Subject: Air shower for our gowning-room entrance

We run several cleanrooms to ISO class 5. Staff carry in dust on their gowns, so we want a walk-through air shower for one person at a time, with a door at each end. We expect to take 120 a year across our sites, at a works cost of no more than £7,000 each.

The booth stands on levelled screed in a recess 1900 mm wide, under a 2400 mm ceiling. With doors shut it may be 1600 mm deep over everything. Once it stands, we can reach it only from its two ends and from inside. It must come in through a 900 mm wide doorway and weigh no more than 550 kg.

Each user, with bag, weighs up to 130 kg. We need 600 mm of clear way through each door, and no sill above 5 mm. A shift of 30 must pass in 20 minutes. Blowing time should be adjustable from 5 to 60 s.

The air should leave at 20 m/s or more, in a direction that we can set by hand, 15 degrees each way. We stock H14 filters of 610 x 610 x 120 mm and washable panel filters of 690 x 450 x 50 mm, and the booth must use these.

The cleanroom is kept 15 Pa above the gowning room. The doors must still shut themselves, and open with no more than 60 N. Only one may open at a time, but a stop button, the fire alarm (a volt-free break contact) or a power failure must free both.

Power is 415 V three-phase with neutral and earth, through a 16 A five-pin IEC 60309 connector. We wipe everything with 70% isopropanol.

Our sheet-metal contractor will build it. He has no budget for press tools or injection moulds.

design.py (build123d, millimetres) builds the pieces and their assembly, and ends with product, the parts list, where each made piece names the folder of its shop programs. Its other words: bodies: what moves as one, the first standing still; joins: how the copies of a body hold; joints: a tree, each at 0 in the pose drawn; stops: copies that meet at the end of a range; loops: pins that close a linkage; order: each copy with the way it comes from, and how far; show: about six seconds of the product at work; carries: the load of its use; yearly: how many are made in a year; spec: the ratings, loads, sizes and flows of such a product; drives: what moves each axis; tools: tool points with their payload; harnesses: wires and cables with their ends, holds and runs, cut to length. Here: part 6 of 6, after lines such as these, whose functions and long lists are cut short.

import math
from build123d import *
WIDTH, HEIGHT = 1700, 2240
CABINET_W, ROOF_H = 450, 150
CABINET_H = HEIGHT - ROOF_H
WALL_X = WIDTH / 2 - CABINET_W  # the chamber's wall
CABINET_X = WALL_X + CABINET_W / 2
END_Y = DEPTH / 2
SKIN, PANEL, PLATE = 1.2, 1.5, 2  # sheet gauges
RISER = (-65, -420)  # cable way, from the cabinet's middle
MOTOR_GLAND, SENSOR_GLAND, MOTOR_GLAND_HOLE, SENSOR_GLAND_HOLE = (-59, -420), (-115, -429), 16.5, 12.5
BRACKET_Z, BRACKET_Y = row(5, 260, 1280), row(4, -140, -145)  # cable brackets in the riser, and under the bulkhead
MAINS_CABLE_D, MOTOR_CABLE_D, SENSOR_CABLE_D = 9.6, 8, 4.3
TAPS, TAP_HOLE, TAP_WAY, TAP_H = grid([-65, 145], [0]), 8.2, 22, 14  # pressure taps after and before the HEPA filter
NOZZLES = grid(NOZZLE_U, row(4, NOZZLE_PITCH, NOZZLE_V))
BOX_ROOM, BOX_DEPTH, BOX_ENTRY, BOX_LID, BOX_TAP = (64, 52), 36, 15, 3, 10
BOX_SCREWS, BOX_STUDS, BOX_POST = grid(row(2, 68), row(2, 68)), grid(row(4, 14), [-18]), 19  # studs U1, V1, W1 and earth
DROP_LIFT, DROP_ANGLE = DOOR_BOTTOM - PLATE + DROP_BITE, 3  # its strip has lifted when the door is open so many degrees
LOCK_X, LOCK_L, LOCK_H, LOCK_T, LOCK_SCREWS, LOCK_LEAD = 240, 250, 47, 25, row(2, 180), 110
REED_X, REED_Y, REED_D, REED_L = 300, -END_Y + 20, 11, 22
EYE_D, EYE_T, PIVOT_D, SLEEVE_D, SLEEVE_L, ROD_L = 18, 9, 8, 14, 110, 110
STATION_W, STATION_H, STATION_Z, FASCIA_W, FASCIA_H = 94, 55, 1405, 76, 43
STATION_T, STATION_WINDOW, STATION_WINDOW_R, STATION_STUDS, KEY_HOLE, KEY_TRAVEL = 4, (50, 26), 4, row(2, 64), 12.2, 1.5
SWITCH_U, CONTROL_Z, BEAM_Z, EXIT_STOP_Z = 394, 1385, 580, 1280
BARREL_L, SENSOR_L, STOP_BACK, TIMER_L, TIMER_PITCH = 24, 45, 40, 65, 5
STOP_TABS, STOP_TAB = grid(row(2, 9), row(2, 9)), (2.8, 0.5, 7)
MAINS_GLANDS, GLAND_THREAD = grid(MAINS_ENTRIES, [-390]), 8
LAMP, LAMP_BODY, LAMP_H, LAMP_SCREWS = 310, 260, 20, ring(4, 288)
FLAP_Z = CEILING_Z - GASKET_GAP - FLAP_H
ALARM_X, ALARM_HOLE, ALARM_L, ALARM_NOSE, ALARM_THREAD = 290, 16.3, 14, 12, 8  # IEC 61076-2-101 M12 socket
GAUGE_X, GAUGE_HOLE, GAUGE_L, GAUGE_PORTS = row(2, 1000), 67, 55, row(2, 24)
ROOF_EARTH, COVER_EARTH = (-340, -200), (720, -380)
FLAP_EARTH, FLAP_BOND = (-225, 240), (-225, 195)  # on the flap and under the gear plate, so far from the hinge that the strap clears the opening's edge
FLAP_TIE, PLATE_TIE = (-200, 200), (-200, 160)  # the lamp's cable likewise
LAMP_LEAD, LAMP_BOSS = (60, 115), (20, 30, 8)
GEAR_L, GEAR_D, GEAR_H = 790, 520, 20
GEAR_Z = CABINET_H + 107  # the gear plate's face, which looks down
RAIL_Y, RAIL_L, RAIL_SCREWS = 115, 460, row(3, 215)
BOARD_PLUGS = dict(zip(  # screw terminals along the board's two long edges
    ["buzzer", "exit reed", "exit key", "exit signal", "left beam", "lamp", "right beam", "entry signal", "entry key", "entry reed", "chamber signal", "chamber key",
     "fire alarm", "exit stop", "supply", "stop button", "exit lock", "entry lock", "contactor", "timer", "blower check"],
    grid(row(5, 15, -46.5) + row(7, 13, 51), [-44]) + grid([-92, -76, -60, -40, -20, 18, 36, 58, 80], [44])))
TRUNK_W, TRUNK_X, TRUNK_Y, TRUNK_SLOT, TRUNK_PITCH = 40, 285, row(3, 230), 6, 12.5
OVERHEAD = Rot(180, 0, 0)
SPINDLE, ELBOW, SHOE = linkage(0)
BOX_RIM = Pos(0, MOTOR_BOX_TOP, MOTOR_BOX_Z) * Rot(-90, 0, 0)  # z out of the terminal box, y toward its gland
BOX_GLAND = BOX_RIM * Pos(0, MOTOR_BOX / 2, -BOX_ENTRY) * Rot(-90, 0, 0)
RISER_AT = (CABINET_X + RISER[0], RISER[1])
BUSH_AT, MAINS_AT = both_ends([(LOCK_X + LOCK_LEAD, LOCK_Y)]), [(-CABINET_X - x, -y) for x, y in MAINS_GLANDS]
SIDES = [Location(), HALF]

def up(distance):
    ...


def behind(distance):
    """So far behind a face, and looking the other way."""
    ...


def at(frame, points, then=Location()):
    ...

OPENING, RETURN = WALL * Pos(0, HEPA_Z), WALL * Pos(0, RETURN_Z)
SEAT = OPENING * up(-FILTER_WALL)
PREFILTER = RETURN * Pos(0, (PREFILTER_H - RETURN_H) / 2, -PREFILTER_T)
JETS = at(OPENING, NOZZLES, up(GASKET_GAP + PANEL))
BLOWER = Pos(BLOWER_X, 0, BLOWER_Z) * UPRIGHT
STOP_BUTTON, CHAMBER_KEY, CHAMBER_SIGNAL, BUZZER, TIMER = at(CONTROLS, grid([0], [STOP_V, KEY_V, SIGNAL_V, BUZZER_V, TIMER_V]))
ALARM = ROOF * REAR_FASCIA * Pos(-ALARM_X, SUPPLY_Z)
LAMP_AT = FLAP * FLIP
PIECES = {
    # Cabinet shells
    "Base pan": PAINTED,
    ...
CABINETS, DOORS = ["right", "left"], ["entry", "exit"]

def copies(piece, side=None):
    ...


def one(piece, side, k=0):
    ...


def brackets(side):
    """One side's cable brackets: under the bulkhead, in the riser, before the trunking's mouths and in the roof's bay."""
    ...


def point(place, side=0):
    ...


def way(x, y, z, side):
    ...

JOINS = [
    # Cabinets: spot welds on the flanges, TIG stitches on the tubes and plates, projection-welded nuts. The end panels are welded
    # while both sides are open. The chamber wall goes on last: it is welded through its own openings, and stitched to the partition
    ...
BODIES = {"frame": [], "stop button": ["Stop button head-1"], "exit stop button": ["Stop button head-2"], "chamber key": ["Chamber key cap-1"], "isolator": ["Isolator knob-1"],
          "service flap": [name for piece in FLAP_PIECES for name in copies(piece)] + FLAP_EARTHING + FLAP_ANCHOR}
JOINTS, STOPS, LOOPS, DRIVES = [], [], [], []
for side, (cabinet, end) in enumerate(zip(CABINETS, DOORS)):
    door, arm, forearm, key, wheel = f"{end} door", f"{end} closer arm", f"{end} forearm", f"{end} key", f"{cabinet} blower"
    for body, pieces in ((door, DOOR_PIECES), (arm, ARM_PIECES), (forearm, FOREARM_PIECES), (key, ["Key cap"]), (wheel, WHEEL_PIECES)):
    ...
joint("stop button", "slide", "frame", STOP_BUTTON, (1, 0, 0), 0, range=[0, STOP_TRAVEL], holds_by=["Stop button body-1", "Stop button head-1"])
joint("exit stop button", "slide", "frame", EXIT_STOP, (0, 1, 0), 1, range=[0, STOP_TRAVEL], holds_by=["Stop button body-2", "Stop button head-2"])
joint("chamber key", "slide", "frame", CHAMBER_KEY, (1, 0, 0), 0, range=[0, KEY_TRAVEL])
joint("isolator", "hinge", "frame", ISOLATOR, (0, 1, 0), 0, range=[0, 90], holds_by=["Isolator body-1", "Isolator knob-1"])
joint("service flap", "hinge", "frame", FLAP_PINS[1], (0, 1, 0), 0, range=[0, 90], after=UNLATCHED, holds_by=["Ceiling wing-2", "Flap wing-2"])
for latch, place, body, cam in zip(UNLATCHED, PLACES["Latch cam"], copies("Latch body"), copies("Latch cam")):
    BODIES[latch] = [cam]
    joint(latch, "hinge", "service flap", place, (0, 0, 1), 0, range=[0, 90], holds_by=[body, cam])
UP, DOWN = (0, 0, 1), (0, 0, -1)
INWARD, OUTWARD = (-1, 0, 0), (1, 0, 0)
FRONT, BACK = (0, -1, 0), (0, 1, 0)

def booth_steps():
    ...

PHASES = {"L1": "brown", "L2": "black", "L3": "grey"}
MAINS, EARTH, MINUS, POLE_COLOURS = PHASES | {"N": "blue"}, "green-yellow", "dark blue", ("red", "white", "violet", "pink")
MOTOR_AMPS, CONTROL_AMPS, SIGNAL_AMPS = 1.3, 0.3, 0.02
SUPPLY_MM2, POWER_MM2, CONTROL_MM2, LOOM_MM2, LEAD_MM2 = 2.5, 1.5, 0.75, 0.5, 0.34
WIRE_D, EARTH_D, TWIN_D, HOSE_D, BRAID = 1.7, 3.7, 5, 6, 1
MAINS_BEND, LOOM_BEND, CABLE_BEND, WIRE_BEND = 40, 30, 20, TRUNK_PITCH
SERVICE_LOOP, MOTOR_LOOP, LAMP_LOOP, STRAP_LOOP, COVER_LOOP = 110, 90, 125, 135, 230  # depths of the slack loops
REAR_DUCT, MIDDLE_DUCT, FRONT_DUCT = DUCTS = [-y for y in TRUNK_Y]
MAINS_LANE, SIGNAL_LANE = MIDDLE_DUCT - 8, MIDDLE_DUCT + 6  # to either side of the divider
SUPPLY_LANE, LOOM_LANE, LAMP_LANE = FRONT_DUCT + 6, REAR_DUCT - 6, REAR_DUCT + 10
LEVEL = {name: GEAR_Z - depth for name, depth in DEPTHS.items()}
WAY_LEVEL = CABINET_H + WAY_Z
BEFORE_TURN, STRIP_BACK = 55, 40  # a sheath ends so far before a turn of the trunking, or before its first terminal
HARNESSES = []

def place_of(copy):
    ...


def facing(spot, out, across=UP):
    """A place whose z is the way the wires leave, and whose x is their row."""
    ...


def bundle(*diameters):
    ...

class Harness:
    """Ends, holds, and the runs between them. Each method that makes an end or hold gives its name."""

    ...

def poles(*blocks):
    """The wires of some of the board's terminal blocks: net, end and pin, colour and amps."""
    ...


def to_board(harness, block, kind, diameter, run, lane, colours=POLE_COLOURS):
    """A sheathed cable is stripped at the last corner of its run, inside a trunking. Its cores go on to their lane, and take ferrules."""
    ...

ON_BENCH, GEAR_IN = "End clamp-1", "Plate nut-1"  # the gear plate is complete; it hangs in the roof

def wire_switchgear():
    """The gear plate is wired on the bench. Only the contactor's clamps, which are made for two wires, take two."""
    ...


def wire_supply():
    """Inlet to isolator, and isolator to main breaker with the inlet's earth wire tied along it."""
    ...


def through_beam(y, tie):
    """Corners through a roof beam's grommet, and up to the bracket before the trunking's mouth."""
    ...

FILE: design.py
def wire_motor(side):
    """From the motor under the bulkhead and up the riser, where the cabinet's earth wire joins it, to the overload relay."""
    cabinet, (low, rising, mouths, bay), case = CABINETS[side], brackets(side), one("Motor case", side)
    motor, size, level, sign = Harness(f"{cabinet.title()} motor cable", f"Earth lug-{side + 1}"), bundle(MOTOR_CABLE_D, EARTH_D), LEVEL["mains"], 1 - 2 * side
    cores = [*[(f"{cabinet.upper()}_{mark}", colour, MOTOR_AMPS) for mark, colour in zip("UVW", PHASES.values())], ("PE", EARTH, 0)]
    under, riser = ([motor.tie(bracket, 4, MOTOR_CABLE_D, under=True) for bracket in names] for names in (low, rising))
    bulkhead, stud = motor.gland(one("Large gland", side)), motor.lug("cabinet", side + 1)
    fork = motor.hold("fork", motor.near(riser[-1], *way(-3, -10, 120, side)), UP)
    motor.run(*under, motor.near(bulkhead, z=motor.spots[under[0]].Z - motor.spots[bulkhead].Z), bulkhead, *riser, fork, bend=MAINS_BEND)
    motor.run(stud, motor.near(stud, x=35 * sign), motor.near(fork, *way(0, 15, -40, side)), fork, bend=CABLE_BEND)

    # The blower floats on its mounts: a loop takes its shaking
    motor.then(one("Mount bolt", side, 2))
    gland, box = motor.gland(one("Motor gland", side)), motor.strip("box", point(BLOWER * BOX_GLAND * up(-GLAND_THREAD - 3), side), BACK)
    out = motor.near(gland, y=MOTOR_LOOP * sign)
    motor.run(box, gland, out, motor.near(under[0], y=out.Y - motor.spots[under[0]].Y), under[0], bend=2 * MAINS_BEND)
    for k, ((net, *rest), mark, (x, y)) in enumerate(zip(cores, ("U1", "V1", "W1", "PE"), BOX_STUDS), 1):
        lug = motor.end(f"M{side + 1}:{mark}", "ring M4", SIDES[side] * BLOWER * BOX_RIM * facing((x, y, BOX_POST - BOX_DEPTH), BACK), on=case)
        motor.run(box, motor.near(box, y=-8 * sign), motor.near(lug, y=8 * sign), lug, bend=CABLE_BEND)
        motor.wire(net, f"{box}.{k}", lug, POWER_MM2, *rest)

    # Its upper end waits coiled in the riser until the roof is on
    motor.then(GEAR_IN)
    mouth, hole, (x, y, _) = motor.tie(mouths[side], 2, size), RISER[1] + 10, motor.spots[fork]
    across = [(x, y, level), *[motor.tie(bracket, 1, size) for bracket in reversed(bay)], (x, hole, level)] if side else [(x, y, WAY_LEVEL)]
    motor.run(fork, *across, *through_beam(hole, motor.spots[mouth]), mouth, bend=MAINS_BEND, cover="ties")
    ends = [motor.terminal(name) for name in (*[f"F{side + 1}:{k}" for k in (2, 4, 6)], f"PE{side + 3}:1")]
    bond = motor.terminal(("PE1:1", "PE6:1")[side])
    fork = motor.hold("fork", (motor.spots[bond].X + 30 * sign, MAINS_LANE, level), OUTWARD)
    strip = motor.strip("strip", (motor.spots[ends[-1]].X + STRIP_BACK * sign, MAINS_LANE, level), OUTWARD)
    motor.run(mouth, (motor.spots[mouth].X, MAINS_LANE, level), fork, bend=MAINS_BEND, dressed=True)
    motor.run(fork, strip)
    motor.comb(MAINS_LANE, level, {bond: sign}, [fork])
    motor.comb(MAINS_LANE, level, dict.fromkeys(reversed(ends), sign), [strip])
    motor.cable("4G1.5 cable", MOTOR_CABLE_D, box, strip, cores)
    for k, ((net, *rest), end) in enumerate(zip(cores, ends), 1):
        motor.wire(net, f"{strip}.{k}", end, POWER_MM2, *rest)
    motor.wire("PE", stud, bond, SUPPLY_MM2, EARTH)


CONTROL_BLOCKS = ["stop button", "chamber key", "chamber signal", "buzzer", "timer"]
STATION_PLUG = facing((CABINET_X, 45 - END_Y, STATION_Z - 55), UP, OUTWARD)
CONTROL_PLUG = facing((WALL_X + 85, -SWITCH_U, CONTROL_Z - 170), UP, BACK)
BEAM_PLUG = facing((CABINET_X + SENSOR_GLAND[0], RISER[1], BRACKET_Z[0] + 130), DOWN, OUTWARD)


def stop_tabs(harness, block, copy):
    place = place_of(copy) * behind(STOP_BACK)
    return harness.end(block, "spade 2.8", place, on=copy, pins={str(k): point(tab) for k, tab in enumerate(at(place, STOP_TABS), 1)})


def wire_control_plate():
    """The plate is wired on the bench, to one plug."""
    plate, wires = Harness("Control plate leads", "Timer clip-1"), poles(*CONTROL_BLOCKS)
    ends = [stop_tabs(plate, "stop button", "Stop button body-1"),
            *[plate.end(block, "lead", place_of(copy) * behind(BARREL_L), on=copy)
              for block, copy in zip(CONTROL_BLOCKS[1:], ("Chamber key body-1", "Chamber signal lamp-1", "Buzzer-1"))],
            plate.end("timer", "ferrule", TIMER * behind(TIMER_L), on="Timer-1", pitch=TIMER_PITCH)]
    trunk, (x, y, _) = [plate.plug("controls", len(wires), CONTROL_PLUG, "Right cabinet loom")], CONTROL_PLUG.position
    for end in ends[:-1]:
        trunk.append(plate.hold("fork", (x, y, plate.spots[end].Z - CABLE_BEND), UP))
        plate.run(trunk[-1], (x, y, plate.spots[end].Z), end, bend=CABLE_BEND)
    plate.run(*trunk, (x, y, plate.spots["timer"].Z), "timer", cover="ties", dressed=True)
    for k, (net, pole, *rest) in enumerate(wires, 1):
        plate.wire(net, pole, f"controls.{k}", LEAD_MM2 if plate.ends[pole.split(".")[0]]["by"] == "lead" else LOOM_MM2, *rest)


def wire_beam(side, wires, loom):
    """The sensor's lead passes the bulkhead's small gland, and then gets its housing."""
    (low, rising, *_), copy = brackets(side), one("Beam sensor", side)
    lead = Harness(f"{CABINETS[side].title()} beam lead", one("Sensor nut", side))
    eye = lead.end("sensor", "lead", place_of(copy) * behind(SENSOR_L), on=copy)
    ties, gland = [lead.tie(bracket, 0, SENSOR_CABLE_D, under=True) for bracket in (*low[1:], rising[0])], lead.gland(one("Small gland", side))
    (x, _, z), plug = lead.spots[ties[0]], lead.plug("beam", len(wires), SIDES[side] * BEAM_PLUG, loom, fitted_in_place=True)
    lead.run(eye, lead.near(eye, *way(20, 0, 0, side)), (x, 0, z), *ties[:-1], (x, lead.spots[gland].Y, z), gland, ties[-1], plug, bend=MAINS_BEND)
    lead.cable(f"{len(wires)}x0.25 cable", SENSOR_CABLE_D, eye, plug, [(net, colour, SIGNAL_AMPS) for (net, *_), colour in zip(wires, ("brown", "blue", "black"))])
    return lead.name


def wire_station(side, blocks, loom):
    """The leads of a door station's key and lamp share one plug."""
    leads, wires = Harness(f"{DOORS[side].title()} station leads", one("Key nut", side)), poles(*blocks)
    plug = leads.plug("station", len(wires), SIDES[side] * STATION_PLUG, loom)
    for block, piece in zip(blocks, ("Key body", "Signal lamp")):
        leads.end(block, "lead", place_of(one(piece, side)) * behind(BARREL_L), on=one(piece, side))
        leads.run(block, (leads.spots[block].X, leads.spots[plug].Y, STATION_Z), leads.near(plug, z=10), plug, bend=CABLE_BEND)
    for k, (net, pole, *rest) in enumerate(wires, 1):
        leads.wire(net, pole, f"{plug}.{k}", LEAD_MM2, *rest)
    return leads.name


def roof_plug(side):
    """Where a cabinet's loom meets the gear plate's, before the side trunking's rear mouth."""
    return facing(((TRUNK_X + 3) * (1 - 2 * side), GEAR_D / 2 + 30, GEAR_Z - 20), BACK)


def wire_board_loom(side, blocks, loom):
    """From a roof plug to both edges of the board."""
    tail, wires, level = Harness(f"{CABINETS[side].title()} board loom", ON_BENCH), poles(*blocks), LEVEL[CABINETS[side]]
    saddle = tail.saddle(f"Tie mount-{side + 1}", bundle(*[WIRE_D] * len(wires)))
    x, _, z = tail.spots[saddle]
    fork, braid = tail.hold("fork", (x, REAR_DUCT + 12, z), BACK), tail.hold("braid", (x, BEFORE_TURN, level), BACK)
    tail.run(tail.plug("roof", len(wires), roof_plug(side) * OVERHEAD, loom), fork, dressed=True)
    tail.run(fork, saddle, braid, dressed=True, cover="braid")
    rear, front = ({tail.block(block): 1 - 2 * side for block in blocks if BOARD_PLUGS[block][1] * edge > 0} for edge in (-1, 1))
    tail.comb(LOOM_LANE, level, rear, [fork, (x, LOOM_LANE, z)], bend=CABLE_BEND)
    tail.comb(SIGNAL_LANE, level, front, [braid, (x, SIGNAL_LANE, level)], bend=CABLE_BEND)
    for k, (net, pole, *rest) in enumerate(wires, 1):
        tail.wire(net, f"roof.{k}", pole, LOOM_MM2, *rest)
    return tail.name


def wire_cabinet(side):
    """The cabinet's 24 V loom, and all that plugs into it."""
    end, (_, rising, mouths, bay), turn = DOORS[side], brackets(side), SIDES[side]
    blocks = {"beam": [f"{CABINETS[side]} beam"], "station": [f"{end} key", f"{end} signal"], **({"exit stop": ["exit stop"]} if side else {"controls": CONTROL_BLOCKS})}
    wires = {name: poles(*names) for name, names in blocks.items()}
    pins = [(f"{name}.{k}", *wire) for name in wires for k, wire in enumerate(wires[name], 1)]
    loom = Harness(f"{CABINETS[side].title()} cabinet loom", one("Sensor nut", side))
    beam, station = wire_beam(side, wires["beam"], loom.name), wire_station(side, blocks["station"], loom.name)
    tail = wire_board_loom(side, [block for names in blocks.values() for block in names], loom.name)
    for k, (pin, net, _, *rest) in enumerate(pins, 1):
        loom.wire(net, pin, f"roof.{k}", LOOM_MM2, *rest)

    # Up the riser. The branches hang in loops, so that station, stop button and control plate come out to the front with their plugs
    counts = [len(wires["beam"]), len(pins) - len(wires["station"]), len(pins), len(pins)]
    sizes = [bundle(*[WIRE_D] * count) + BRAID for count in counts]
    ties = [loom.tie(bracket, 0, size, under=True) for bracket, size in zip(rising[1:], sizes)]
    lower, upper = (loom.hold("fork", loom.near(tie, z=-40), UP) for tie in ties[1:3])
    braided = {"bend": LOOM_BEND, "cover": "braid"}
    loom.run(loom.plug("beam", counts[0], turn * BEAM_PLUG * OVERHEAD, beam), ties[0], lower, ties[1], upper, *ties[2:], **braided)
    loom.then(f"@{CABINETS[side]} station")
    plug = loom.plug("station", len(wires["station"]), turn * STATION_PLUG * OVERHEAD, station)
    loom.run(plug, *[loom.near(plug, *way(x, 0, z, side)) for x, z in ((0, -50), (-90, -50), (-90, 70))], upper, **braided)
    if side:
        loom.then("Switch nut-2")
        stop = stop_tabs(loom, "exit stop", "Stop button body-2")
        loom.run(stop, loom.near(stop, y=-45), loom.near(stop, y=-45, z=-SERVICE_LOOP), loom.near(lower, x=-10, y=-18, z=-70), lower, **braided)
    else:
        loom.then("@right controls")
        plug = loom.plug("controls", len(wires["controls"]), CONTROL_PLUG * OVERHEAD, "Control plate leads")
        loom.run(plug, *[loom.near(plug, x=x, z=-SERVICE_LOOP) for x in (-15, 65)], loom.near(plug, x=55, z=-30), loom.near(lower, z=-20), lower, **braided)

    # Through the roof's floor and the beam's rear grommet
    loom.then(GEAR_IN)
    mouth, hole = loom.tie(mouths[1 - side], 2, sizes[-1]), -RISER[1] - 10
    x, y, z = way(RISER_AT[0] - 5, RISER_AT[1] + 11, CABINET_H - 30, side)
    if side:
        across = [(x, y, WAY_LEVEL)]
    else:
        along = [loom.tie(bracket, bridge, sizes[-1]) for bracket, bridge in zip(bay, (0, 3, 4))]
        across = [(x, y, loom.spots[mouth].Z), *along, loom.near(along[-1], y=40), (loom.spots[along[-1]].X, hole, WAY_LEVEL)]
    loom.run(ties[-1], loom.near(ties[-1], z=50), (x, y, z), *across, *through_beam(hole, loom.spots[mouth]), mouth, **braided)
    loom.run(mouth, loom.plug("roof", len(pins), roof_plug(side), tail))


def into_mouth(harness, tie, aside, level, lane):
    """Corners from a tie into a side trunking, and along it to near a cross trunking's lane; from the nearer mouth, round the turn."""
    x, y, _ = harness.spots[tie]
    x, toward = math.copysign(TRUNK_X + aside, x), math.copysign(1, y)
    onward = [(x, lane, level), (x / 2, lane, level)] if lane * toward > RAIL_Y else [(x, lane + BEFORE_TURN * toward, level)]
    return [tie, harness.near(tie, y=-25 * toward), (x, (GEAR_D / 2 + 10) * toward, level), *onward], lane


def wire_door_head(side):
    """The leads of a door's lock and reed switch."""
    end, bracket, magnet, contact = DOORS[side], brackets(side)[2][0], one("Lock magnet", side), one("Reed switch", side)
    lock = Harness(f"{end.title()} lock lead", magnet)
    start, tie = lock.end("magnet", "lead", place_of(magnet) * Pos(LOCK_LEAD, 0, LOCK_H / 2), on=magnet), lock.tie(bracket, 0, TWIN_D, under=True)
    lock.run(start, (*BUSH_AT[side], lock.spots[tie].Z), lock.near(tie, *way(0, -30, 0, side)), tie, bend=LOOM_BEND)
    to_board(lock, f"{end} lock", "2x0.5 cable", TWIN_D, *into_mouth(lock, tie, 12, LEVEL["lock"], SIGNAL_LANE))
    reed = Harness(f"{end.title()} contact lead", GEAR_IN)
    start, tie = reed.end("contact", "lead", place_of(contact) * behind(REED_L), on=contact), reed.tie(bracket, 4, SENSOR_CABLE_D, under=True)
    reed.run(start, way(REED_X, REED_Y, reed.spots[tie].Z, side), reed.near(tie, *way(0, -50, 0, side)), tie, bend=LOOM_BEND)
    to_board(reed, f"{end} reed", "2x0.25 cable", SENSOR_CABLE_D, *into_mouth(reed, tie, -11, LEVEL["reed"], REAR_DUCT))


def wire_alarm():
    """Pins 1 and 2 of the M12 socket, brown and white to IEC 61076-2-101."""
    alarm = Harness("Fire alarm lead", "Fire alarm nut-1")
    start, tie = alarm.end("socket", "lead", ALARM * behind(ALARM_L), on="Fire alarm socket-1"), alarm.tie(brackets(0)[2][1], 4, TWIN_D, under=True)
    alarm.run(start, alarm.near(start, y=-25), alarm.near(tie, y=60), tie, bend=LOOM_BEND)
    to_board(alarm, "fire alarm", "2x0.5 cable", TWIN_D, *into_mouth(alarm, tie, -11, LEVEL["alarm"], SIGNAL_LANE), colours=("brown", "white"))


def loop(harness, start, end, tip):
    """A U between two ends or holds that point the same way along y."""
    harness.run(start, *[(harness.spots[name].X, tip, harness.spots[name].Z) for name in (start, end)], end, bend=ROOF_H / 2)


def wire_lamp():
    """The lamp plugs in on the flap. Its cable is tied on both sides of the hinge, and a loop between the ties takes the swing."""
    lead, cable = Harness("Lamp lead", "Lamp screw-1"), Harness("Lamp cable", ON_BENCH)
    pair = facing((FLAP_TIE[0] + 80, FLAP_TIE[1] + 40, FLAP_Z + 11), OUTWARD, BACK)
    start = lead.end("panel", "lead", LAMP_AT * Pos(*LAMP_LEAD, -LAMP_H) * facing((0, LAMP_BOSS[1] / 2, -LAMP_BOSS[2] / 2), BACK), on="Lamp body-1")
    lead.run(start, (lead.spots[start].X, pair.position.Y, pair.position.Z), lead.plug("flap", 2, pair, cable.name, body="service flap"), bend=MAINS_BEND)
    lead.cable("2x0.5 cable", TWIN_D, start, "flap", [(net, colour, amps) for net, _, colour, amps in poles("lamp")])
    cable.then("@flap")
    plug, moving = cable.plug("flap", 2, pair * OVERHEAD, lead.name, body="service flap"), cable.saddle("Tie mount-4", TWIN_D)
    cable.then(None)
    fixed = cable.saddle("Tie mount-3", TWIN_D)
    cable.run(plug, cable.near(moving, y=40), moving, bend=25)
    loop(cable, moving, fixed, PLATE_TIE[1] - LAMP_LOOP)
    corners = [(PLATE_TIE[0], REAR_DUCT - 28), (PLATE_TIE[0], LAMP_LANE), (BOARD_PLUGS["lamp"][0] - STRIP_BACK, LAMP_LANE)]
    to_board(cable, "lamp", "2x0.5 flex cable", TWIN_D, [fixed, cable.near(fixed, y=15), *[(x, y, LEVEL["lamp"]) for x, y in corners]], LAMP_LANE)


def wire_earth():
    """Flap, cover and roof."""
    strap = Harness("Flap earth strap", "Earth lug-6")
    start = strap.lug("gear plate", 6)
    strap.then("@flap")
    loop(strap, start, strap.lug("flap", 5), FLAP_BOND[1] - STRAP_LOOP)
    strap.wire("PE", start, "flap", SUPPLY_MM2, f"{EARTH} flex")
    strap = Harness("Cover earth strap", "Earth lug-4")
    loop(strap, strap.lug("roof", 4), strap.lug("cover", 3), COVER_EARTH[1] + COVER_LOOP)
    strap.wire("PE", "roof", "cover", SUPPLY_MM2, f"{EARTH} flex")

    bond, level, lane = Harness("Roof earth wire", "Earth lug-7"), LEVEL["control"], -19 * TRUNK_PITCH
    stud = bond.lug("roof", 7)
    bond.then(GEAR_IN)
    bond.comb(lane, level, {bond.terminal("PE5:2"): -1}, [stud, *[(ROOF_EARTH[0], lane, z) for z in (bond.spots[stud].Z, level)]])
    bond.wire("PE", stud, "PE5:2", SUPPLY_MM2, EARTH)


def pipe_gauge(side):
    """The two hoses of a filter's gauge."""
    gauge, bracket, sign = one("Filter gauge", side), brackets(side)[3][-1], 1 - 2 * side
    for name, tap, port, bridge in zip(("low", "high"), copies("Pressure tap", side), GAUGE_PORTS, (0, 3)):
        hose = Harness(f"{CABINETS[side].title()} {name} pressure hose", "Gauge clip-1")
        start, end = hose.end("tap", "fitting", place_of(tap) * up(TAP_H), on=tap), hose.end("gauge", "fitting", place_of(gauge) * Pos(0, port) * behind(GAUGE_L), on=gauge)
        tie = hose.tie(bracket, bridge, HOSE_D, under=True)
        hose.run(start, hose.near(start, z=40), hose.near(tie, y=-100, z=-15), hose.near(tie, y=-40), tie,
                 hose.near(tie, y=30), hose.near(tie, x=-45 * sign, y=90, z=-10), hose.near(end, y=-50), end, bend=MAINS_BEND)
        hose.cables.append({"kind": "PU hose 6x4", "d": HOSE_D, "from": start, "to": end})


wire_supply()
wire_switchgear()
wire_control_plate()
wire_alarm()
wire_lamp()
wire_earth()
for side in (0, 1):
    for lay in (wire_motor, wire_cabinet, wire_door_head, pipe_gauge):
        lay(side)


def aim(degrees):
    return {f"{cabinet} nozzle {k + 1}.tilt": degrees for cabinet in CABINETS for k in range(len(NOZZLES))}


product = {
    "name": "Cleanroom air shower",
    "yearly": 120,
    "pieces": {name: piece if "bought" in piece else {"folder": name.lower().replace(" ", "_"), **piece} for name, piece in PIECES.items()},
    "bodies": BODIES,
    "joins": JOINS,
    "joints": JOINTS,
    "stops": STOPS,
    "loops": LOOPS,
    "drives": DRIVES,
    "tools": [{"on": "Floor-1", "at": [0, 0, PLATE], "payload_kg": 150}],
    "carries": [{"on": ["Floor-1"], "newtons": 1500}],
    "harnesses": HARNESSES,
    "order": booth_steps(),
    "show": [
        {"move": {"entry key": KEY_TRAVEL}, "seconds": 0.2},
        {"move": {"entry key": 0, "entry door": DROP_ANGLE, "entry drop seal": DROP_LIFT}, "seconds": 0.2},
        {"move": {"entry door": 90}, "seconds": 1},
        {"light": True, "seconds": 0.2},
        {"move": aim(15), "seconds": 0.6},
        {"move": {"entry door": DROP_ANGLE}, "seconds": 1},
        {"move": {"entry door": 0, "entry drop seal": 0}, "seconds": 0.2},
        {"move": {"right blower": 1800, "left blower": 1800}, "seconds": 1.5, "steady": True},
        {"move": {"exit door": DROP_ANGLE, "exit drop seal": DROP_LIFT}, "seconds": 0.2},
        {"move": {"exit door": 90}, "seconds": 0.8},
        {"move": {"exit door": DROP_ANGLE}, "seconds": 0.8},
        {"move": {"exit door": 0, "exit drop seal": 0}, "seconds": 0.2},
    ],
    "spec": {
        "grams": 410000,
        "size": [WIDTH, round(EYE_D - 2 * ELBOW.Y), HEIGHT],  # deep over the closers' arms
        "volts": 415,
        "watts": 1150,  # both motors' rated output, lamp and controls
        "rpm": 2800,
        "range_c": [15, 35],
        "mates": [
            *[[one("Filter wall", side), "HEPA filter 610 x 610", point(SEAT, side), way(*INWARD, side)] for side in (0, 1)],
            *[[one("Prefilter tray", side), "panel filter 690 x 450", point(PREFILTER, side), way(*INWARD, side)] for side in (0, 1)],
            *[[one("Scroll back", side), "PCD 85", point(BLOWER, side), way(*BACK, side)] for side in (0, 1)],
        ],
        "flows": [{"of": "air", "bar": 0.009, "in": point(RETURN * up(PANEL / 2), side), "out": point(JETS[0] * up(-3), side)} for side in (0, 1)],
        "loads": [{"joint": f"{end} door", "newtons": 200} for end in DOORS],  # a hand's full force; opening to 90 degrees takes 40 N
    },
}
